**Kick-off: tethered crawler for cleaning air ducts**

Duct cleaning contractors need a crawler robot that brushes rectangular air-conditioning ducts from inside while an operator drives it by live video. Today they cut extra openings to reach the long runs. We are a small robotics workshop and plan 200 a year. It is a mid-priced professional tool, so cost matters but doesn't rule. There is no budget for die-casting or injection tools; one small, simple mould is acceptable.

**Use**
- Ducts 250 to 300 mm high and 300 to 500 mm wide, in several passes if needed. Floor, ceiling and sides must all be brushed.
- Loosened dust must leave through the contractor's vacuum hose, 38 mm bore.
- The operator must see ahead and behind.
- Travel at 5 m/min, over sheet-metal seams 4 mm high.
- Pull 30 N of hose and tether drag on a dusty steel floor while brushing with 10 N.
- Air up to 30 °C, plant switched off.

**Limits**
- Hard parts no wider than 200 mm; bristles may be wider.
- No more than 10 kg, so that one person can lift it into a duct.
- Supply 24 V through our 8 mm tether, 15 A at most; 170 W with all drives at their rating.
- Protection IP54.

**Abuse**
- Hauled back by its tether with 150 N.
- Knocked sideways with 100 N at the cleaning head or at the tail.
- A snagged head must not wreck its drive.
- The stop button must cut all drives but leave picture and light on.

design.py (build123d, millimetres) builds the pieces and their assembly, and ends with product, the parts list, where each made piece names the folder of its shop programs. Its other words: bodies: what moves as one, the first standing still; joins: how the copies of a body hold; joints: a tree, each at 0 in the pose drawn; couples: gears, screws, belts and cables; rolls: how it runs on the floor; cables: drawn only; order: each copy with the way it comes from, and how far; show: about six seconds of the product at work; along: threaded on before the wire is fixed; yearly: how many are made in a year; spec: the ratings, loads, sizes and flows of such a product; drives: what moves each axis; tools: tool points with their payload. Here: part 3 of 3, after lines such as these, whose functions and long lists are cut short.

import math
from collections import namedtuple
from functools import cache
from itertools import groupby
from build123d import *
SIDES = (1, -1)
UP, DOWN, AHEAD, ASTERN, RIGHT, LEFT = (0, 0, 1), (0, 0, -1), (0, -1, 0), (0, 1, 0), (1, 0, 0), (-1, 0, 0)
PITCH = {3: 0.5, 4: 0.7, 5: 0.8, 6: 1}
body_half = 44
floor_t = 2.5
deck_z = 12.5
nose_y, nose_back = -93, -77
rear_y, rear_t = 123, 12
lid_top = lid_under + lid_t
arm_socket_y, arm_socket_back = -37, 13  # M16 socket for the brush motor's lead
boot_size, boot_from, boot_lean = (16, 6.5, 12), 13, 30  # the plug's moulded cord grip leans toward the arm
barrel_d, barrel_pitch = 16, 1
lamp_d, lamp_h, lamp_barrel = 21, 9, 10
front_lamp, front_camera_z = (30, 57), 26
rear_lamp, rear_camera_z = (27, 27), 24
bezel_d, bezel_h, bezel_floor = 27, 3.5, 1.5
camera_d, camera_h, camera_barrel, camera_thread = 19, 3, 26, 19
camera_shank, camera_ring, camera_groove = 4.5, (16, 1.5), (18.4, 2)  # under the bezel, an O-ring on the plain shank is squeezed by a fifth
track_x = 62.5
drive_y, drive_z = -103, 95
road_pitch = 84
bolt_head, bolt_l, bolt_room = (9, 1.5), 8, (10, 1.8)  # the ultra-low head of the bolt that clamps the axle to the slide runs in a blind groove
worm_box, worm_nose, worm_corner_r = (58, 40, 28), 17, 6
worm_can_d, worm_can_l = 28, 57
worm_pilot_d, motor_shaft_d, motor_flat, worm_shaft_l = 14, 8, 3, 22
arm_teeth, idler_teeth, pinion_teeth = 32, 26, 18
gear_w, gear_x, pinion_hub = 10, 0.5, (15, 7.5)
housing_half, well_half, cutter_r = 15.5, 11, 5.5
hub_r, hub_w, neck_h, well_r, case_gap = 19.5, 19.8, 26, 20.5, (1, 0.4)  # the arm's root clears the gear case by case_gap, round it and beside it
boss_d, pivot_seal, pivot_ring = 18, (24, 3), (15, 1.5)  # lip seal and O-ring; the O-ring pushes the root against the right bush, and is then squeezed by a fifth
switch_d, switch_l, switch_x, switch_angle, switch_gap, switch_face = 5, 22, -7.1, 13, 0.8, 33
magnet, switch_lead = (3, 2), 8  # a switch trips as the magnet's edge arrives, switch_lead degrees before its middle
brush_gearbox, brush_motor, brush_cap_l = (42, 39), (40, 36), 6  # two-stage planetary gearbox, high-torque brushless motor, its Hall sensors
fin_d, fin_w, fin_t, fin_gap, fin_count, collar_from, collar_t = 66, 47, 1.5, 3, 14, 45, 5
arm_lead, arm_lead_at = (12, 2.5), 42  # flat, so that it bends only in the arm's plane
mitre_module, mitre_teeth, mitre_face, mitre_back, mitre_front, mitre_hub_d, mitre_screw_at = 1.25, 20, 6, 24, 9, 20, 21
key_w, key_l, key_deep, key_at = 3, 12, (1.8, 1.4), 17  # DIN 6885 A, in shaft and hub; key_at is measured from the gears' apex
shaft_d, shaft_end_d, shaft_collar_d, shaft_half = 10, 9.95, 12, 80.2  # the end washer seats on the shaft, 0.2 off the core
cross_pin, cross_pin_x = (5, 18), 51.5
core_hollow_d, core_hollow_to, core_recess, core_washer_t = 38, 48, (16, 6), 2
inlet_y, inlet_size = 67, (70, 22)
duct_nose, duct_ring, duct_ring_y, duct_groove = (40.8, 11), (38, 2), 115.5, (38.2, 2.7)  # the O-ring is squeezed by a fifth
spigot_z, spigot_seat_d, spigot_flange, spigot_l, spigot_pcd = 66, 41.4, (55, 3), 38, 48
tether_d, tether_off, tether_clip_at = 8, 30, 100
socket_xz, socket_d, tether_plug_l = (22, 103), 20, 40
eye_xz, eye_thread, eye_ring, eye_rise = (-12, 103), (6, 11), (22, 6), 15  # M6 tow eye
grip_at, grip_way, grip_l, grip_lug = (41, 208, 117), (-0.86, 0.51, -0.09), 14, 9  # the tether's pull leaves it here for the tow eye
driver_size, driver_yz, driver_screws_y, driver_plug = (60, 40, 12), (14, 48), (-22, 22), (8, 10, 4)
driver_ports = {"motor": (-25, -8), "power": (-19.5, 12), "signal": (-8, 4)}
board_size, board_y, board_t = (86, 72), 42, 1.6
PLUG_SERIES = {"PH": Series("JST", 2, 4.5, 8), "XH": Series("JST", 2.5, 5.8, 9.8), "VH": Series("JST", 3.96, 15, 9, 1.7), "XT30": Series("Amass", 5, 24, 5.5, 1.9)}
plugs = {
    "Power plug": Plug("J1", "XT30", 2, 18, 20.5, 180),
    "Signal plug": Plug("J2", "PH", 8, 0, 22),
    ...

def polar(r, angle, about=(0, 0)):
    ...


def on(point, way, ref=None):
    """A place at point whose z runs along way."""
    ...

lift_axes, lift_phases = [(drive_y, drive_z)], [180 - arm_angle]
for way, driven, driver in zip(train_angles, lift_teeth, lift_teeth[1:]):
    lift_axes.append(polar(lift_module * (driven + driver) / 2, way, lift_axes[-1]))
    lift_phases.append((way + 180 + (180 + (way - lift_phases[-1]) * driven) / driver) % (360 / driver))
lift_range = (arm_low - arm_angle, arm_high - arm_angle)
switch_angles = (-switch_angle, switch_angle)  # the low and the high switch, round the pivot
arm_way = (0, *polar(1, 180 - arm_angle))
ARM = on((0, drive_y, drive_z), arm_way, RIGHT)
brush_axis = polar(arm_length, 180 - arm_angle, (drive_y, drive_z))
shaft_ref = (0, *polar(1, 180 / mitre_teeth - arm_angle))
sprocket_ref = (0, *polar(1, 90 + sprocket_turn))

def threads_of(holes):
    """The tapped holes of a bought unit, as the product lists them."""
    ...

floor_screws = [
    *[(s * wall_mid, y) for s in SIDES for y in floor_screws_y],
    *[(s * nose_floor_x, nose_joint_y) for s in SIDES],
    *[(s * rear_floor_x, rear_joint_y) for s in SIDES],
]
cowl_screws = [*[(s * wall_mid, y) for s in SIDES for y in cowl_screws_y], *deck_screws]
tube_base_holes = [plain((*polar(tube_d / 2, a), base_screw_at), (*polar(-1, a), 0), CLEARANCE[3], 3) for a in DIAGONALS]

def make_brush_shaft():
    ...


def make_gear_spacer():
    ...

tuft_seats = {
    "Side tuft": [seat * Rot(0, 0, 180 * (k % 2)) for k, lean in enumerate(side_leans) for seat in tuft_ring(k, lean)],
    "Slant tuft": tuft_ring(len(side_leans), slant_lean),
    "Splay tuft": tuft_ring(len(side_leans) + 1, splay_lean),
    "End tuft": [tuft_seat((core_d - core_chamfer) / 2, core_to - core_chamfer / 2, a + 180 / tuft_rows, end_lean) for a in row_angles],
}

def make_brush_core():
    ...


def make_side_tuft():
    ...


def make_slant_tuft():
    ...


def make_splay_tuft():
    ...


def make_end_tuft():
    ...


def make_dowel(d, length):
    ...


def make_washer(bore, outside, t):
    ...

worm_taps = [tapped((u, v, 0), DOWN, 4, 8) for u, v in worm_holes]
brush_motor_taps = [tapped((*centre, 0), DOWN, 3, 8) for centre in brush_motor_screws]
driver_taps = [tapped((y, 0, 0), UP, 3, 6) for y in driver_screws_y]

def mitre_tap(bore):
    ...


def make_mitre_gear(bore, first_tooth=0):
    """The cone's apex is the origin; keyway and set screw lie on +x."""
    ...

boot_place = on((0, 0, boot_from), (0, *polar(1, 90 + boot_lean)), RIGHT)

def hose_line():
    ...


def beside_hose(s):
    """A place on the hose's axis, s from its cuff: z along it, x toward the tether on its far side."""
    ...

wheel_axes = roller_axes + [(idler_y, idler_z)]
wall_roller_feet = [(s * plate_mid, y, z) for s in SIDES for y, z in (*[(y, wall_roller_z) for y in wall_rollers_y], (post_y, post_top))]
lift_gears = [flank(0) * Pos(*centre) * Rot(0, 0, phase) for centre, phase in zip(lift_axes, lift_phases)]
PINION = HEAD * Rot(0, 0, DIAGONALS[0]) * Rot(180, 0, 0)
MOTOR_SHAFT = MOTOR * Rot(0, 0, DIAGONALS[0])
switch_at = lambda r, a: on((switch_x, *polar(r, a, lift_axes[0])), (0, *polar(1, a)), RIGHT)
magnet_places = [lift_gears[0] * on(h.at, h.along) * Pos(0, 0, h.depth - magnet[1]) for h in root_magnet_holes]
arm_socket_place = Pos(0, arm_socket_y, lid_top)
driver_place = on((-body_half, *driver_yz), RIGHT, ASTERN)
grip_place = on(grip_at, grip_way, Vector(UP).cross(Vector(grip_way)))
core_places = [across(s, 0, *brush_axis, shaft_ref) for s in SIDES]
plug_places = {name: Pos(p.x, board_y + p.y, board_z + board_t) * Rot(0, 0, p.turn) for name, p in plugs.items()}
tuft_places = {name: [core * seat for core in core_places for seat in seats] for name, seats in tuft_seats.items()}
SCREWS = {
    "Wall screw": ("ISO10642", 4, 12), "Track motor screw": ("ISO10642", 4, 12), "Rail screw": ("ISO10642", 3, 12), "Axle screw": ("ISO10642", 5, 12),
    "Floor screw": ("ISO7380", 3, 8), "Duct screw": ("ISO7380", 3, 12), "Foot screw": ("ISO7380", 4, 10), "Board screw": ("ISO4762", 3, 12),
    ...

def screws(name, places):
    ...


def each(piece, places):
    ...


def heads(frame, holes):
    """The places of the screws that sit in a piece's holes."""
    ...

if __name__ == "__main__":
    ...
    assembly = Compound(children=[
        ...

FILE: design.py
        core_places[0] * make_mitre_gear(shaft_d),  # Shaft mitre gear-1
        *screws("Mitre set screw", [place * on((d / 2 - key_deep[0] + key_w + 4, 0, mitre_screw_at), RIGHT) for place, d in ((PINION, motor_shaft_d), (core_places[0], shaft_d))]),  # Mitre set screw
        core_places[0] * make_brush_shaft(),  # Brush shaft-1
        core_places[0] * Pos(0, 0, mitre_back) * make_gear_spacer(),  # Gear spacer-1
        *each(make_dowel(*cross_pin), [place * on((-cross_pin[1] / 2, 0, cross_pin_x), RIGHT) for place in core_places]),  # Cross pin
        *each(make_brush_core(), core_places),  # Brush core
        *each(make_washer(5.3, 15, core_washer_t), [place * Pos(0, 0, shaft_half) for place in core_places]),  # Core washer
        *screws("Core screw", [place * Pos(0, 0, shaft_half + core_washer_t) for place in core_places]),  # Core screw
        *each(make_side_tuft(), tuft_places["Side tuft"]),  # Side tuft
        *each(make_slant_tuft(), tuft_places["Slant tuft"]),  # Slant tuft
        *each(make_splay_tuft(), tuft_places["Splay tuft"]),  # Splay tuft
        *each(make_end_tuft(), tuft_places["End tuft"]),  # End tuft
    ])


# ---------------------------------------------------------------- the product

ALUMINIUM, STAINLESS = "aluminium 6061-T6", "stainless steel 303"
BLACK, GREY, BRIGHT, ANODISED = "#161618 paint", "#77787c paint", "aluminium", "black anodised aluminium"
WORM = "worm gear motor 4058 with 22 mm D shaft, 24 V 20 W, {}"
TRACK_MOTOR, LIFT_MOTOR = WORM.format("150:1, 36 rpm, 2 N m"), WORM.format("1340:1, 3.6 rpm, 3.8 N m")
BRUSH_MOTOR = "high-torque brushless motor 40 mm with Hall sensors, 10k thermistor in its winding and plugged flat high-flex lead 12 x 2.5, 24 V 100 W, 0.13 N m at 6900 rpm, on planetary gearbox 42 mm, 17:1, 400 rpm"
TRACK = "track belt 648-8M-20, soft polyurethane on high-flex polyester fabric for small rollers, with 4 mm grooved rubber cover"
LAMP, CAMERA = "LED lamp M16 x 1, 12 V 2 W, IP67", "bullet camera M16 x 1, 1080p AHD, 12 V 1.2 W, IP67"


def made(name, material, finish, **more):
    return {name: {"folder": name.lower().replace(" ", "_"), "material": material, "finish": finish, **more}}


def bought(name, what, finish=None, material=None, **more):
    return {name: {"bought": what, **({"finish": finish} if finish else {}), **({"material": material} if material else {}), **more}}


def thread(male, d, pitch, start, end):
    return {"male": male, "d": d, "pitch": pitch, "from": [0, 0, start], "to": [0, 0, end]}


def named(piece, count=1, lot=0):
    """The names of count copies in a row; lot counts the rows, 0 for the right side and 1 for the left."""
    return [f"{piece}-{lot * count + k + 1}" for k in range(count)]


def put(copies, way=UP, travel=30, **more):
    return {"put": copies if isinstance(copies, list) else [copies], "from": list(way), "travel": travel, **more}


def group(name, *steps):
    return {"group": name, "steps": list(steps)}


def first(copy):
    return {"put": [copy]}


def axis_of(place):
    return list(Plane(place).z_dir)


def hinge(name, parent, at, axis=RIGHT, **more):
    return {"name": name, "type": "hinge", "on": parent, "moves": name, "at": list(at), "axis": list(axis), **more}


pieces = {
    **made("Nose block", ALUMINIUM, GREY), **made("Rear wall", "mild steel S235", GREY), **made("Right wall", ALUMINIUM, BLACK), **made("Left wall", ALUMINIUM, BLACK),
    **made("Floor plate", "stainless steel 304", "stainless steel"), **made("Lid", "aluminium 5052-H32", "#606166 paint"), **made("Lid gasket", "foam", "black rubber"),
    **made("Cowl", "aluminium 5052-H32", "#606166 paint"), **made("Seam rail", ALUMINIUM, BRIGHT),
    **made("Camera bezel", ALUMINIUM, GREY), **made("Suction duct", "PA12", "dark grey plastic"), **made("Duct gasket", "silicone", "black rubber"), **made("Hose spigot", ALUMINIUM, BRIGHT),
    **made("Board rail", ALUMINIUM, BRIGHT), **made("Controller board", "FR4", "green"),
    **made("Side plate", "aluminium 5052-H32", BLACK), **made("Ballast block", "mild steel S235", BLACK), **made("Rear bracket", "aluminium 5052-H32", BLACK), **made("Wall roller", "acetal (POM)", "white plastic"), **made("Roller bush", STAINLESS, "stainless steel"),
    **made("Sprocket", ALUMINIUM, BRIGHT), **made("Track roller", ALUMINIUM, BRIGHT), **made("Tension idler", ALUMINIUM, BRIGHT),
    **made("Roller axle", STAINLESS, "stainless steel"), **made("Tension slide", "stainless steel 304", "stainless steel"), **made("Stub axle", STAINLESS, "stainless steel"),
    **made("Axle spacer", STAINLESS, "stainless steel"), **made("Bearing sleeve", STAINLESS, "stainless steel"), **made("Floor gasket", "silicone", "black rubber"),
    **made("Lift housing", ALUMINIUM, BLACK), **made("Lift cover", ALUMINIUM, BLACK), **made("Arm root", ALUMINIUM, ANODISED),
    **made("Arm gear", "alloy steel 42CrMo4", "blackened steel"), **made("Lift idler", "alloy steel 42CrMo4", "blackened steel"), **made("Lift pinion", "alloy steel 42CrMo4", "blackened steel"),
    **made("Arm tube", ALUMINIUM, ANODISED), **made("Lead clamp", ALUMINIUM, ANODISED), **made("Head housing", ALUMINIUM, "#323234 paint"), **made("Bearing cap", ALUMINIUM, BRIGHT),
    **made("Brush shaft", STAINLESS, "stainless steel"), **made("Gear spacer", STAINLESS, "stainless steel"), **made("Brush core", "acetal (POM)", "#cfcfcd plastic"),
    **made("Gear case", ALUMINIUM, BLACK), **made("Lift stay", ALUMINIUM, BRIGHT), **made("Pivot pin", STAINLESS, "stainless steel"), **made("Idler pin", STAINLESS, "stainless steel"),
    **made("Arm base", ALUMINIUM, ANODISED), **made("Pinion spacer", STAINLESS, "stainless steel"),
    **made("Suction skirt", "rubber EPDM", "black rubber"), **made("Skirt clamp", "stainless steel 304", "stainless steel"),
    **{name: {"bought": f"{standard} M{d}x{length} with locking patch", "finish": "stainless steel"} for name, (standard, d, length) in SCREWS.items()},
    **bought("Tension bolt", "ultra-low head socket screw M5 x 8 with locking patch", "stainless steel", "stainless steel", threads=[thread(True, 5, PITCH[5], 0, -bolt_l)]),
    **bought("Jack nut", "ISO4032 M4", "stainless steel"), **bought("Camera O-ring", "ORING {}x{}".format(*camera_ring)),
    **bought("Wall dowel", "ISO2338 4x12"), **bought("Case dowel", "ISO2338 3x10"), **bought("Head dowel", "ISO2338 3x8"), **bought("Cross pin", "ISO2338 5x18"),
    **bought("Stub washer", "ISO7089 M5"), **bought("Core washer", "heavy washer DIN 7349 M5", "brass", "brass"), **bought("Duct insert", "INSERT M3x4"), **bought("Duct O-ring", "ORING {}x{}".format(*duct_ring)),
    **bought("Board spacer", "nylon spacer 3.2 x 6 x 4", "white plastic", "PA6"), **bought("Limit magnet", "MAGNET {}x{}".format(*magnet)), **bought("Pivot O-ring", "ORING {}x{}".format(*pivot_ring)),
    **bought("Stay washer", "heavy washer DIN 7349 M5", "stainless steel", "stainless steel"), **bought("Key", "parallel key DIN 6885 A 3 x 3 x 12", "steel", "steel"),
    **bought("Tolerance ring", "tolerance ring 18 x 20 x 8 as torque limiter, 5.5 to 6.7 N m", "stainless steel", "stainless spring steel 301", grams=1),
    **bought("Wheel bearing inner", "BEARING 688"), **bought("Wheel bearing outer", "BEARING 688"), **bought("Head bearing inner", "BEARING 6800"), **bought("Head bearing outer", "BEARING 6800"),
    **bought("Drive seal", "lip seal 8 x 14 x 4", "black rubber", "rubber NBR"), **bought("Head seal", "lip seal 10 x 17 x 3", "black rubber", "rubber NBR"), **bought("Pivot seal", "lip seal 18 x 24 x 3", "black rubber", "rubber NBR"),
    **bought("Pivot bush", "flanged sintered bronze bush 8 x 10 x 5.5", "bronze", "sintered bronze"), **bought("Idler bush", "sintered bronze bush 6 x 8 x 10", "bronze", "sintered bronze"),
    **bought("Track motor", TRACK_MOTOR, "zinc steel", grams=330, threads=threads_of(worm_taps)), **bought("Track motor shaft", TRACK_MOTOR, "steel", "steel", grams=18),

    **bought("Lift motor", LIFT_MOTOR, "zinc steel", grams=340, threads=threads_of(worm_taps)), **bought("Lift motor shaft", LIFT_MOTOR, "steel", "steel", grams=18),
    **bought("Brush motor", BRUSH_MOTOR, "blackened steel", grams=520, threads=threads_of(brush_motor_taps)), **bought("Brush motor shaft", BRUSH_MOTOR, "steel", "steel", grams=17),
    **bought("Brush driver", "brushless motor driver with current limit, 24 V, 6 A, 10 A peak", "aluminium", "aluminium", grams=55, threads=threads_of(driver_taps)),
    **bought("Motor mitre gear", "hardened mitre gear, module 1.25, 20 teeth, bore 8 with keyway", "blackened steel", "steel", threads=threads_of(mitre_tap(motor_shaft_d))),
    **bought("Shaft mitre gear", "hardened mitre gear, module 1.25, 20 teeth, bore 10 with keyway", "blackened steel", "steel", threads=threads_of(mitre_tap(shaft_d))),
    **bought("Track belt", TRACK, "#cbc7ba plastic", "TPU", grams=70), **bought("Track tread", TRACK, "#b4424e rubber", "rubber NR", grams=50),
    **bought("Side tuft", "anchored tuft of PA6 brush filament 0.8 mm, 82 mm", "#62666f plastic", "PA6"), **bought("End tuft", "anchored tuft of PA6 brush filament 0.8 mm, 116 mm", "#82868e plastic", "PA6"),
    **bought("Slant tuft", "anchored tuft of PA6 brush filament 0.8 mm, 86 mm", "#62666f plastic", "PA6"), **bought("Splay tuft", "anchored tuft of PA6 brush filament 0.8 mm, 94 mm", "#62666f plastic", "PA6"),
    **bought("Lamp", LAMP, "chrome", "aluminium", grams=12, threads=[thread(True, barrel_d, barrel_pitch, 0, -lamp_barrel)]), **bought("Lamp lens", LAMP, "clear", "PC"),
    **bought("Camera", CAMERA, "stainless steel", "stainless steel", grams=24, threads=[thread(True, barrel_d, barrel_pitch, -camera_shank, -camera_thread)]), **bought("Camera lens", CAMERA, "#0c0d12 plastic", "glass"),
    **bought("Limit switch", "Hall proximity switch M5 x 0.5, 5 V, NPN", "nickel", "brass", grams=4, threads=[thread(True, switch_d, 0.5, 0, switch_l)]),
    **bought("Switch nut", "sensor lock nut M5 x 0.5, 7 across flats", "nickel", "brass", threads=[thread(False, switch_d, 0.5, 0, 2.5)]),
    **bought("Camera nut", "panel nut M16 x 1", "nickel", "brass", threads=[thread(False, barrel_d, barrel_pitch, 0, 3)]),
    **bought("Socket nut", "panel nut M16 x 1", "nickel", "brass", threads=[thread(False, barrel_d, barrel_pitch, 0, 3)]),
    **bought("Tether socket", "panel socket M20 with sealing ring, 10 pins, 2 x 20 A, IP67", "nickel", "brass", grams=30, threads=[thread(True, socket_d, 1, 0, -rear_t), thread(True, 18, 1, 3, 12)]),
    **bought("Tether plug", "cable plug with coupling nut and cord grip, 10 pins, IP67", "nickel", "brass", grams=45, threads=[thread(False, 18, 1, 4, 12)]),
    **bought("Tow eye", "eye bolt M6, working load 700 N", "stainless steel", "stainless steel", threads=[thread(True, eye_thread[0], PITCH[6], 0, -eye_thread[1])]),
    **bought("Tether grip", "strain relief clamp with lug for 8 mm cable, 500 N", "black plastic", "PA6-GF30"),
    **bought("Arm socket", "panel socket M16 with sealing ring, 9 pins, 3 x 10 A, IP67", "nickel", "brass", grams=14, threads=[thread(True, barrel_d, barrel_pitch, 0, -7), thread(True, 14, 1, 3, 10)]),
    **bought("Arm plug", "keyed plug with coupling nut and moulded cord grip at 30 degrees, 9 pins, 3 x 10 A, IP67", "black plastic", "PA6", grams=16, threads=[thread(False, 14, 1, 4, 10)]),
    **bought("Lead grommet", "slit grommet for a 16 mm notch and flat cable 12 x 2.5", "black rubber", "rubber NBR"),
    **bought("Vent", "breather vent M12 x 1.5 with sealing ring", "stainless steel", "stainless steel", threads=[thread(True, 12, 1.5, 0, -6)]),
    **bought("Locknut", "gland locknut M12 x 1.5", "nickel", "brass", threads=[thread(False, 12, 1.5, 0, 3)]),
    **bought("Hose", "corrugated vacuum hose, 38 mm bore, with cuff", "#1c1c1e plastic", "TPU", grams=190), **bought("Hose clamp", "worm-drive hose clamp 32 to 50", "stainless steel", "stainless steel"),
    **bought("Tether clip", "hose clip 50 mm with cable eye", "stainless steel", "stainless steel"),
    **{name: {"bought": f"{PLUG_SERIES[p.series].maker} {p.series} header with keyed plug, {p.pins} pins", "finish": "white plastic", "material": "PA6", "grams": 1} for name, p in plugs.items()},
}

bodies, joints, couples, joins = {"frame": []}, [], [], []
WHEELS = ("front roller", "middle roller", "rear roller", "support roller", "tension idler")
wall_steps, track_steps = {}, []
for lot, (s, side) in enumerate(zip(SIDES, ("right", "left"))):
    out, inward = (s, 0, 0), (-s, 0, 0)
    one = lambda piece: f"{piece}-{lot + 1}"
    wall, track = f"{side.title()} wall-1", f"{side} track"
    inner, outer = named("Wheel bearing inner", 11, lot), named("Wheel bearing outer", 11, lot)
    wheels = named("Track roller", 4, lot) + [one("Tension idler")]
    bodies[track] = [one("Sprocket"), one("Track motor shaft"), one("Sprocket set screw"), outer[10]]
    joints.append(hinge(track, "frame", (s * track_x, drive_y, drive_z)))
    joins += [[outer[10], one("Sprocket"), "press"], [one("Drive seal"), wall, "press"]]
    joins += [[dowel, block, "press"] for dowel, block in zip(named("Wall dowel", 2, lot), ("Nose block-1", "Rear wall-1"))]
    axles = named("Roller axle", 5, lot)
    left_only = [put(named("Lift stay", 2), inward, 10), put("Brush driver-1", inward), put(named("Driver screw", 2), out, 15)] * (side == "left")
    wall_steps[side] = [first(wall), put([one("Track motor"), one("Track motor shaft")], inward), put(named("Track motor screw", 4, lot), out), put(one("Drive seal"), out),
                        put(axles[:4], out), put(named("Axle screw", 4, lot), inward), put(one("Board rail"), inward), put(named("Rail screw", 2, lot), out), *left_only]
    track_steps += [group(one("Tension slide"), first(one("Tension slide")), put(axles[4], out, 10), put(one("Tension bolt"), inward, 15)), put("@" + one("Tension slide"), out)]
    belt, corner_steps = [one("Track belt"), one("Track tread")], []
    for k, (name, wheel, (y, z)) in enumerate(zip(WHEELS, wheels, wheel_axes)):
        bodies[f"{side} {name}"] = [wheel, *outer[2 * k:2 * k + 2]]
        joints.append(hinge(f"{side} {name}", "frame", (s * track_x, y, z)))
        couples.append({"follows": f"{side} {name}", "drive": track, "between": [wheel, one("Sprocket")], "belt": one("Track belt")})
        joins += [[race, wheel, "press"] for race in outer[2 * k:2 * k + 2]]
        built = group(wheel, first(wheel), put([inner[2 * k], outer[2 * k]], inward, 10), put(named("Bearing sleeve", 5, lot)[k], out, 20), put([inner[2 * k + 1], outer[2 * k + 1]], out, 10))
        if abs(y) == road_pitch:  # the belt goes on loose without the corner rollers; with the idler forward, its 7 mm of slack lets each one's flange pass
            corner_steps += [built, put(f"@{wheel}", out, aside={copy: [0, math.copysign(4, y), -5] for copy in belt})]
        else:
            track_steps += [built, put(f"@{wheel}", out)]
    rollers = named("Wall roller", 3, lot)
    for k, roller in enumerate(rollers):
        bodies[f"{side} wall roller {k + 1}"] = [roller]
        joints.append(hinge(f"{side} wall roller {k + 1}", "frame", wall_roller_feet[3 * lot + k], UP))
    track_steps += [
        group(one("Sprocket"), first(one("Sprocket")), put([inner[10], outer[10]], out, 10)), put("@" + one("Sprocket"), out), put(one("Sprocket set screw"), sprocket_ref),
        {"put": belt, "in_place": "wound"}, *corner_steps, put(named("Axle spacer", 5, lot), out, 10),
        group(one("Side plate"), first(one("Side plate")), put(one("Ballast block"), inward), put(named("Ballast screw", 2, lot), out, 15), put(one("Stub axle"), inward, 10), put(one("Stub washer"), out, 5), put(one("Stub screw"), out, 15),
              put(one("Rear bracket")), put(one("Bracket screw")), put(rollers, UP, 10), put(named("Roller bush", 3, lot), UP, 10), put(named("Roller screw", 2, lot) + [one("Post screw")], UP, 40)),
        put("@" + one("Side plate"), out), put(named("Plate screw", 5, lot), out), put(one("Jack screw"), ASTERN, 25), put(one("Jack nut"), ASTERN, 15),
    ]

brush_steps, all_tufts = [], []
for lot, s in enumerate(SIDES):
    core = f"Brush core-{lot + 1}"
    tufts = [(name, core_places[lot] * seat) for kind, seats in tuft_seats.items() for name, seat in zip(named(kind, len(seats), lot), seats)]
    all_tufts += [name for name, _ in tufts]
    joins += [[name, core, "press"] for name, _ in tufts]  # a wire anchor in each tuft also cuts into the wall of its hole
    brush_steps += [group(core, first(core), *[put(name, axis_of(place), 12) for name, place in tufts]),
                    put(f"@{core}", (s, 0, 0), 70), put(f"Core washer-{lot + 1}", (s, 0, 0), 10), put(f"Core screw-{lot + 1}", (s, 0, 0), 15)]

bodies |= {
    "lift": ["Arm root-1", "Arm gear-1", "Tolerance ring-1", *named("Limit magnet", 2), "Pivot pin-1", "Arm base-1", *named("Neck screw", 2),
             "Arm tube-1", *named("Base screw", 4), "Lead grommet-1", "Lead clamp-1", *named("Clamp screw", 2), "Brush motor-1", *named("Brush motor screw", 4),
             "Head housing-1", *named("Head dowel", 2), *named("Head screw", 4), *named("Bearing cap", 2), *named("Cap screw", 8), *named("Head bearing outer", 2), *named("Head seal", 2)],
    "upper idler": ["Lift idler-1", "Idler bush-1"],
    "lower idler": ["Lift idler-2", "Idler bush-2"],
    "lift pinion": ["Lift pinion-1", "Lift motor shaft-1", "Pinion set screw-1"],
    "brush pinion": ["Motor mitre gear-1", "Brush motor shaft-1", "Key-1", "Pinion spacer-1", "Mitre set screw-1"],
    "brushes": ["Brush shaft-1", "Shaft mitre gear-1", "Key-2", "Mitre set screw-2", "Gear spacer-1", *named("Head bearing inner", 2), *named("Cross pin", 2), *named("Brush core", 2),
                *named("Core washer", 2), *named("Core screw", 2), *all_tufts],
}
joints += [
    hinge("lift", "frame", (0, drive_y, drive_z), LEFT, range=list(lift_range)),
    *[hinge(name, "frame", (gear_x + gear_w / 2, *centre), LEFT) for name, centre in zip(("upper idler", "lower idler", "lift pinion"), lift_axes[1:])],
    hinge("brushes", "lift", (0, *brush_axis)),
    hinge("brush pinion", "lift", (0, *brush_axis), arm_way),
]
couples += [
    {"follows": "upper idler", "drive": "lift", "ratio": -arm_teeth / idler_teeth, "between": ["Lift idler-1", "Arm gear-1"]},
    {"follows": "lower idler", "drive": "upper idler", "ratio": -1, "between": ["Lift idler-2", "Lift idler-1"]},
    {"follows": "lift pinion", "drive": "lower idler", "ratio": -idler_teeth / pinion_teeth, "between": ["Lift pinion-1", "Lift idler-2"]},
    {"follows": "brush pinion", "drive": "brushes", "ratio": 1, "between": ["Motor mitre gear-1", "Shaft mitre gear-1"]},
]
joins += [
    ["Pivot bush-1", "Lift cover-1", "press"], ["Pivot bush-2", "Lift housing-1", "press"], ["Pivot pin-1", "Arm root-1", "press"], ["Pivot seal-1", "Gear case-1", "press"],
    ["Tolerance ring-1", "Arm gear-1", "press"], ["Tolerance ring-1", "Arm root-1", "press"], *[[copy, "Arm root-1", "glue"] for copy in named("Limit magnet", 2)],
    *[[f"{part}-{k}", host.format(k), "press"] for k in (1, 2) for part, host in (
        ("Idler pin", "Gear case-1"), ("Case dowel", "Gear case-1"), ("Lift stay", "Left wall-1"), ("Idler bush", "Lift idler-{}"), ("Head dowel", "Head housing-1"), ("Head seal", "Bearing cap-{}"),
        ("Head bearing inner", "Brush shaft-1"), ("Cross pin", "Brush shaft-1"))],
    *[[insert, "Suction duct-1", "press"] for insert in named("Duct insert", 4)],  # knurled, and melted in hot
    *[[f"{name}-1", "Controller board-1", "solder"] for name in plugs],  # only the header is soldered, and the plug pulls out of it
    *[[lens, lamp, "glue"] for lens, lamp in zip(named("Lamp lens", 4), named("Lamp", 4))],
    ["Hose-1", "Hose spigot-1", "press"], ["Hose clamp-1", "Hose-1", "clamp"], ["Tether clip-1", "Hose-1", "clamp"],  # the hose bends freely and runs on to the vacuum cleaner
]

lamp_and_lens = lambda k: [f"Lamp-{k}", f"Lamp lens-{k}"]
sight_steps = lambda lot, way: [put(lamp_and_lens(2 * lot + 1), way), put(lamp_and_lens(2 * lot + 2), way), put(f"Camera O-ring-{lot + 1}", way, 5), put(f"Camera bezel-{lot + 1}", way),
                                put([f"Camera-{lot + 1}", f"Camera lens-{lot + 1}"], way, 35), put(f"Camera nut-{lot + 1}", -Vector(way), 20)]
stay_steps = lambda k: [put(f"Stay washer-{k}", LEFT, 5), put(f"Stay screw-{k}", LEFT, 65)]
cap_steps = lambda k, way: [group(f"cap {k}", first(f"Bearing cap-{k}"), put(f"Head seal-{k}", way, 25)), put(f"@cap {k}", -Vector(way), 70), put(named("Cap screw", 4, k - 1), -Vector(way), 15)]
bearing_step = lambda k, way: put([f"Head bearing inner-{k}", f"Head bearing outer-{k}"], way, 60)  # a sleeve presses on the bare inner ring, and the shaft's far end takes the force
all_floor_screws = named("Floor screw", len(floor_screws))
lift_drive = group("lift drive", first("Gear case-1"), put("Pivot seal-1", LEFT, 10), put(named("Idler pin", 2), RIGHT), put(named("Case dowel", 2), LEFT, 10),
                   group("root", first("Arm root-1"), put("Pivot pin-1", RIGHT), *[put(copy, -Plane(place).z_dir, 5) for copy, place in zip(named("Limit magnet", 2), magnet_places)]), put("@root", LEFT),
                   group("arm gear", first("Arm gear-1"), put("Tolerance ring-1", LEFT, 10)), put("@arm gear", RIGHT, 20),
                   group("housing", first("Lift housing-1"), put("Pivot bush-2", RIGHT, 15), put("Pivot O-ring-1", RIGHT, 10),
                         *[put(f"{part}-{k}", (0, *polar(1, a)), 15) for k, a in enumerate(switch_angles, 1) for part in ("Limit switch", "Switch nut")]), put("@housing", LEFT),
                   group("upper idler", first("Lift idler-1"), put("Idler bush-1", RIGHT, 15)), put("@upper idler", RIGHT, 20),
                   group("lower idler", first("Lift idler-2"), put("Idler bush-2", RIGHT, 15)), put("@lower idler", RIGHT, 20),
                   group("cover", first("Lift cover-1"), put("Pivot bush-1", LEFT, 10), put(["Lift motor-1", "Lift motor shaft-1"], RIGHT), put(named("Lift motor screw", 4), LEFT, 15),
                         put("Lift pinion-1", LEFT, 20), put("Pinion set screw-1", Plane(lift_gears[3]).x_dir, 8)),
                   put("@cover", RIGHT), put(named("Case screw", 3) + named("Cover screw", 3), RIGHT, 35))
order = [
    first("Floor plate-1"), put("Floor gasket-1"),
    group("nose", first("Nose block-1"), *sight_steps(0, AHEAD), put("Wall dowel-1", RIGHT, 10)), put("@nose"), put(all_floor_screws[-4:-2], DOWN, 12),
    put("Duct gasket-1"), group("duct", first("Suction duct-1"), put(named("Duct insert", 4), DOWN, 8), put("Duct O-ring-1", ASTERN, 8)), put("@duct"),
    put("Suction skirt-1", DOWN, 10), put("Skirt clamp-1", DOWN, 12), put(named("Duct screw", 4), DOWN, 15),
    group("rear", first("Rear wall-1"), *sight_steps(1, ASTERN), put("Wall dowel-2", RIGHT, 10), put("Tether socket-1", ASTERN)), put("@rear", ASTERN, 40), put(all_floor_screws[-2:], DOWN, 12),
    put("Hose spigot-1", ASTERN, 12), put(named("Spigot screw", 4), ASTERN, 45), put("Tow eye-1", ASTERN, 15),
    group("Left wall-1", *wall_steps["left"], lift_drive, put("@lift drive", RIGHT), *stay_steps(2)),
    put("@Left wall-1", UP, 110), put(named("Wall dowel", 2, 1), LEFT, 15), put(named("Wall screw", 4, 1), LEFT), *stay_steps(1),  # the drive sinks into the silicone on the brow; the dowels are driven through the wall
    group("Right wall-1", *wall_steps["right"]), put("@Right wall-1", RIGHT, 60), put(named("Wall screw", 4), RIGHT),
    put(all_floor_screws[:-4], DOWN, 12), put(named("Foot screw", 2), DOWN, 15),
    *track_steps,
    group("cowl", first("Cowl-1"), put("Arm socket-1", UP, 15), put("Socket nut-1", DOWN, 15), put("Lid gasket-1", DOWN, 55), put("Seam rail-1", DOWN, 10), put(named("Seam screw", 2), UP, 10)),
    put("@cowl", UP, 70), put(named("Cowl screw", len(cowl_screws)), UP, 12), put(named("Cowl screw", len(cowl_screws) + 2)[-2:], AHEAD, 12),
    put("Arm base-1", arm_way, 10), put(named("Neck screw", 2), arm_way, 20),
    group("tube", first("Arm tube-1"), group("brush drive", {"put": ["Brush motor-1", "Brush motor shaft-1"]}, put("Pinion spacer-1", arm_way, 20), put("Key-1", Plane(MOTOR_SHAFT).x_dir, 5)),
          put("@brush drive", -Vector(arm_way), 115), put(named("Brush motor screw", 4), arm_way, 20),
          put("Lead grommet-1", -Vector(arm_way), 22), put("Lead clamp-1", -Vector(arm_way), 22), put(named("Clamp screw", 2), -Vector(arm_way), 20),
          put("Motor mitre gear-1", arm_way, 20), put("Mitre set screw-1", Plane(MOTOR_SHAFT).x_dir, 20)),
    put("@tube", arm_way, 55), *[put(name, axis_of(place), 12) for name, place in zip(named("Base screw", 4), heads(ARM, tube_base_holes))], put("Arm plug-1", UP, 10),
    group("head", first("Head housing-1"), put(named("Head dowel", 2), -Vector(arm_way), 8)), put("@head", arm_way), put(named("Head screw", 4), arm_way, 15),
    group("shaft", first("Brush shaft-1"), put("Key-2", shaft_ref, 5), put("Shaft mitre gear-1", RIGHT, 75), put("Mitre set screw-2", shaft_ref, 10), put("Gear spacer-1", RIGHT, 60), bearing_step(1, RIGHT)),
    put("@shaft", RIGHT, 100), bearing_step(2, LEFT), *cap_steps(1, LEFT), *cap_steps(2, RIGHT), put(named("Cross pin", 2), shaft_ref, 20),
    *brush_steps,
    group("board", first("Controller board-1"), put([f"{name}-1" for name in plugs], UP, 10)),
    put(named("Board spacer", 4), UP, 40), put("@board", UP, 40), put(named("Board screw", 4), UP, 40),
    group("lid", first("Lid-1"), put("Vent-1", UP, 12), put("Locknut-1", DOWN, 10)), put("@lid"), put(named("Lid screw", 7) + named("Seam screw", 2, 1), UP, 12),
    put("Tether plug-1", ASTERN, 15), group("hose", first("Hose-1"), put("Hose clamp-1", AHEAD, 25)), put("@hose", ASTERN, 35), {"put": ["Tether clip-1"], "in_place": "opened"},
    {"put": ["Tether grip-1"], "in_place": "opened"},
]


def lead(d, *stops, body="frame"):
    """A cable through (point, direction) stops; a stop that rides on another body names it third."""
    return {"d": d, "finish": "black rubber", "through": [[stop[2] if len(stop) > 2 else body, list(stop[0]), list(stop[1])] for stop in stops]}


def into(name):
    """Where a lead meets its plug."""
    _, _, depth, height, sideways = PLUG_SERIES[plugs[name].series]
    mouth = plug_places[name] * (on((0, 1.5 - depth, height / 2), ASTERN) if sideways else on((0, 0, height), DOWN))
    return mouth.position, Plane(mouth).z_dir


def over_edge(name, x=None):
    """The last stops of a lead that rises at x, or in line with its plug, past the board's edge and drops into the plug."""
    mouth, edge = into(name)[0], math.copysign(1, plugs[name].y)
    x, y = mouth.X if x is None else x, board_y + edge * (board_size[1] / 2 + 5)
    return [((x, y, 82), UP), ((x, y, 101), UP), (((x + mouth.X) / 2, (y + mouth.Y) / 2, 110.5), Vector(mouth.X - x, mouth.Y - y).normalized()), into(name)]


def from_ahead(name):
    """The last stops of a lead that comes level over the board's front edge."""
    return [(into(name)[0] + Vector(0, -8, 8), ASTERN), into(name)]


def from_driver(port):
    return (driver_place * Pos(*driver_ports[port], driver_size[2] + driver_plug[2])).position, RIGHT


def on_arm(n, a, way):
    return (ARM * Pos(0, n, a)).position, Plane(ARM).y_dir * way, "lift"


can_x, can_end = body_half - worm_box[2] / 2, drive_y - worm_nose + worm_box[0] + worm_can_l
lift_can = (housing_half + worm_box[2] / 2, lift_axes[3][0] + can_end - drive_y - 6, lift_axes[3][1] + worm_can_d / 2 - 0.2)
lamp_back, rear_lamp_back = nose_y + lamp_barrel, rear_y - lamp_barrel
along_hose = [beside_hose(s) * Pos(tether_off, 0, 0) for s in (*range(tether_clip_at, 400, 60), hose_line().length)]

switch_ends = [(place.position, Plane(place).z_dir) for place in (switch_at(hub_r + switch_gap + switch_l, a) for a in switch_angles)]
grip_ends = [((grip_place * Pos(0, 0, s * grip_l / 2)).position, grip_way) for s in (-1, 1)]
boot_mouth = arm_socket_place * boot_place * Pos(0, 0, boot_size[2])
eye_y = rear_y + eye_rise + eye_ring[0] / 2

# Rails, all from the tether (24 V, 15 A from the 360 W supply in the control box, which is left out), by 2 x 1.5 mm2 through Power plug (15 A, 30 A for a minute), plus on the pole marked +:
#   VM 24 V, 6.5 A with all drives at their rating and 13 A with all at their peak: behind the 15 A fuse F1 and the 16 A relay K1.
#   AUX 24 V, 0.6 A: behind its own 2 A fuse F3 and the polarity diode D4, so video and light outlast a blown F1. It feeds the stop loop and two converters:
#   +12 V, 1 A: U6, for two cameras (0.1 A each) and four lamps (0.17 A each, dimmed by Q1); it stays on after a stop.
#   +5 V, 0.1 A: U7, for the controller U1, the RS-485 driver U5, the shunt amplifier U8, the video drivers U9 and U10 and the limit switches.
# Stop: the button's loop in the tether feeds the self-holding relay K2, and K2 feeds the coil of K1. Both drop, and stay off when the loop closes again,
#   until the operator restarts. K2 then charges VM through the resettable fuse F4 and R15 before K1 closes. U1 reads the loop and VM: it clears all demands, and finds a welded K1.
#   It drops K2 by Q5 if VM hasn't reached 18 V in 0.2 s, and whenever it opens K1, so a shorted rail is not fed and a stopped one is dead.
# Track motors (0.8 A, 2.1 A limit): bridges U2 and U3, by 2 x 0.33 mm2 from Right and Left track plug. Their worms hold; no brake output is needed.
# Lift motor (0.1 A idle, 0.31 A rated; its 0.26 A limit gives 4.5 N m at the arm, below the tolerance ring's slip): bridge U4, by 2 x 0.33 mm2 from Lift plug.
# Limit switches: inputs of U1, each by 3 x 0.14 mm2 from its own plug.
# Brush motor (4.6 A, 8.3 A limit): Brush driver, by 3 x 0.75 + 6 x 0.14 mm2 (phases, Hall sensors, thermistor) through Arm socket. The driver takes 2 x 1 mm2 from Brush plug (10 A),
#   and speed, direction and pulse by 5 x 0.14 mm2 from Brush signal plug; it passes the thermistor's core on to the fifth.
#   U1 stops the brushes at 110 C in the winding, when that core reads open or shorted, and after 10 s above the rated current.
# Cameras (supply, and video with its own return) and lamps: each by 0.14 mm2 cores from its own plug, which passes the M16 hole.
# Signal plug and the tether carry four twisted pairs and no ground: RS-485, the stop loop, and a balanced pair for each camera.
cables = [
    *[lead(2.5, ((s * can_x, can_end, drive_z + 10), ASTERN), *over_edge(name, s * can_x)[2:]) for s, name in zip(SIDES, ("Right track plug", "Left track plug"))],
    lead(2.5, (lift_can, UP), ((28, 33, 77), AHEAD), ((22, 10, 76), AHEAD), ((21, 1, 85), UP), *over_edge("Lift plug")[1:]),
    lead(2.5, switch_ends[0], ((-12, -42, 85), (-0.1, 1, 0.2)), ((-13.5, -18, 101), (0, 1, 0.7)), *from_ahead("Low limit plug")),
    lead(2.5, switch_ends[1], ((-10, -44, 105), ASTERN), ((-8, -20, 106), (0.2, 1, 0)), *from_ahead("High limit plug")),
    lead(2.5, ((0, nose_y - bezel_floor + camera_barrel, front_camera_z), ASTERN), ((-9, -59.5, 26), LEFT), ((-15, -59.5, 26), LEFT), ((-24, -49, 26), ASTERN), ((-20, -14, 26), ASTERN), ((-19, 1, 42), UP),
         *over_edge("Front camera plug")),
    lead(2.5, ((-front_lamp[0], lamp_back, front_lamp[1]), ASTERN), ((-26, -50, 52), ASTERN), ((-24, -10, 50), ASTERN), ((-24, 1, 61), UP), *over_edge("Front left lamp plug", -25)),
    lead(2.5, ((front_lamp[0], lamp_back, front_lamp[1]), ASTERN), ((30, -79, 57), ASTERN), ((30, -71, 49), DOWN), ((30, -71, 32), DOWN), ((30, -62, 23), ASTERN), ((30, -7.5, 23), ASTERN), ((21.5, 1, 23), LEFT),
         ((12.8, 1, 32), UP), *over_edge("Front right lamp plug")),
    lead(2.5, ((0, rear_y + bezel_floor - camera_barrel, rear_camera_z), AHEAD), ((-11, 88, 24), LEFT), ((-27, 85, 40), UP), *over_edge("Rear camera plug")),
    lead(2.5, ((-rear_lamp[0], rear_lamp_back, rear_lamp[1]), AHEAD), ((-29, 102, 27), AHEAD), ((-31, 85, 45), UP), *over_edge("Rear left lamp plug", -31)),
    lead(2.5, ((rear_lamp[0], rear_lamp_back, rear_lamp[1]), AHEAD), ((27, 104, 27), AHEAD), ((13, 91, 31), LEFT), ((-9, 91, 31), LEFT), ((-23, 89, 46), UP), *over_edge("Rear right lamp plug", -23)),
    lead(5, ((socket_xz[0] - 2, rear_y - 18, socket_xz[1] - 4.5), AHEAD), into("Power plug")),
    lead(3.5, ((socket_xz[0] - 3, rear_y - 18, socket_xz[1] + 3), AHEAD), ((3, 75, 110.8), (-0.3, -1, 0)), into("Signal plug")),
    lead(4, from_driver("power"), ((-8, -5.5, 60), RIGHT), ((4.5, -5.5, 72.5), UP), ((4.5, -5.5, 83.5), UP), into("Brush plug")),
    lead(2.5, from_driver("signal"), ((-17, 6, 52), RIGHT), ((-8, 5, 61), UP), *over_edge("Brush signal plug")),
    lead(5, from_driver("motor"), ((-16, -11, 40), RIGHT), ((0, -11, 56), UP), ((0, -11, 77), UP), ((0, -24, 92.7), (0, -1, 0.2)), ((0, arm_socket_y, lid_top - arm_socket_back), UP)),
    # The brush motor's own flat lead is 130 long between its two cord grips, and the lowest arm takes 110 of it. It stands as an arch in the arm's middle plane,
    # 19 clear of the bristles and always ahead of its plug, and bends to 5 times its thickness with the arm at its highest
    lead(arm_lead[1], (boot_mouth.position, Plane(boot_mouth).z_dir), ((0, -47, 170), UP), ((0, -67, 200), AHEAD), ((0, -88, 176), (0, -0.25, -1)),
         on_arm(fin_d / 2, arm_lead_at, -1), on_arm(brush_motor[0] / 2, arm_lead_at, -1)),
    lead(tether_d, ((socket_xz[0], rear_y + tether_plug_l, socket_xz[1]), ASTERN), ((49, 189, 104), RIGHT), ((84, 186, 100), (1, 0, -0.4)), ((133, 202, 63), (0.75, 0.35, -0.5)), ((218, 236, 22), (0.85, 0.3, -0.42)),
         ((250, 270, 4.5), ASTERN), ((216, 298, 4), (-1, -0.15, 0)), ((132, 246, 4), (-0.75, -0.66, 0)), ((99, 206, 40), (-0.3, -0.3, 0.9)), ((75, 195, 95), (-0.19, 0.07, 0.98)),
         *grip_ends, ((21, 234, 102), (0.16, 0.77, -0.62)), *[(place.position, Plane(place).z_dir) for place in along_hose]),
    # The steel lanyard from the tether's grip to the tow eye: hauling leaves the tether's loop and its plug slack
    lead(2, ((grip_place * Pos(grip_lug, 0, 0)).position, DOWN), ((27, 193, 108), (-0.75, -0.66, 0)), ((eye_xz[0], eye_y, eye_xz[1] + 6), AHEAD), ((eye_xz[0], eye_y - 6, eye_xz[1]), DOWN),
         ((eye_xz[0], eye_y, eye_xz[1] - 6), ASTERN), ((-1, 172, 108), (0.5, 0.8, 0.2))) | {"finish": "stainless steel"},
]

product = {
    "name": "Tracked duct cleaning crawler",
    "yearly": 200,
    "pieces": pieces,
    "bodies": bodies,
    "joins": joins,
    "joints": joints,
    "couples": couples,
    "drives": [  # the worms lock themselves, and there is no separate brake
        {"joint": "right track", "by": ["Track motor-1", "Track motor shaft-1"], "rated": 2, "peak": 5, "speed": 216, "brake": True},
        {"joint": "left track", "by": ["Track motor-2", "Track motor shaft-2"], "rated": 2, "peak": 5, "speed": 216, "brake": True},
        {"joint": "lift", "by": ["Lift motor-1", "Lift motor shaft-1"], "rated": 4.5, "peak": 4.5, "speed": 12, "brake": True},
        {"joint": "brushes", "by": ["Brush motor-1", "Brush motor shaft-1"], "rated": 1.6, "peak": 3, "speed": 2400},
    ],
    "tools": [{"on": "Head housing-1", "at": [0, *brush_axis], "payload_kg": 1}],
    "rolls": {"along": list(AHEAD), "wheels": [[f"{side} {name} roller", f"Track roller-{4 * lot + k}"] for lot, side in enumerate(("right", "left")) for name, k in (("front", 1), ("rear", 3))], "driven_by": "right rear roller"},
    "cables": cables,
    "order": order,
    "spec": {
        "grams": 8800,
        "volts": 24,
        "watts": 170,
        "ip": 54,
        "flows": [{"of": "air", "in": [0, inlet_y, deck_z - floor_t + 0.5], "out": [0, rear_y + spigot_l - 2, spigot_z], "bore": 20}],
        "loads": [{"joint": "lift", "newton_metres": 4.5}, {"joint": "brushes", "newton_metres": 1.6}, {"on": "Tow eye-1", "newtons": 150, "way": list(ASTERN)},
                  {"on": "Head housing-1", "newtons": 100, "way": list(RIGHT)}, {"on": "Rear bracket-1", "newtons": 100, "way": list(LEFT)}],  # hauled back by the tether, and knocked against the duct
    },
    "show": [
        {"light": True, "seconds": 0.3},
        {"move": {"brushes": 1920, "lift": -46}, "seconds": 4, "steady": True},
        {"move": {"brushes": 3120, "right track": 540, "left track": 540}, "seconds": 2.5, "steady": True},
    ],
}
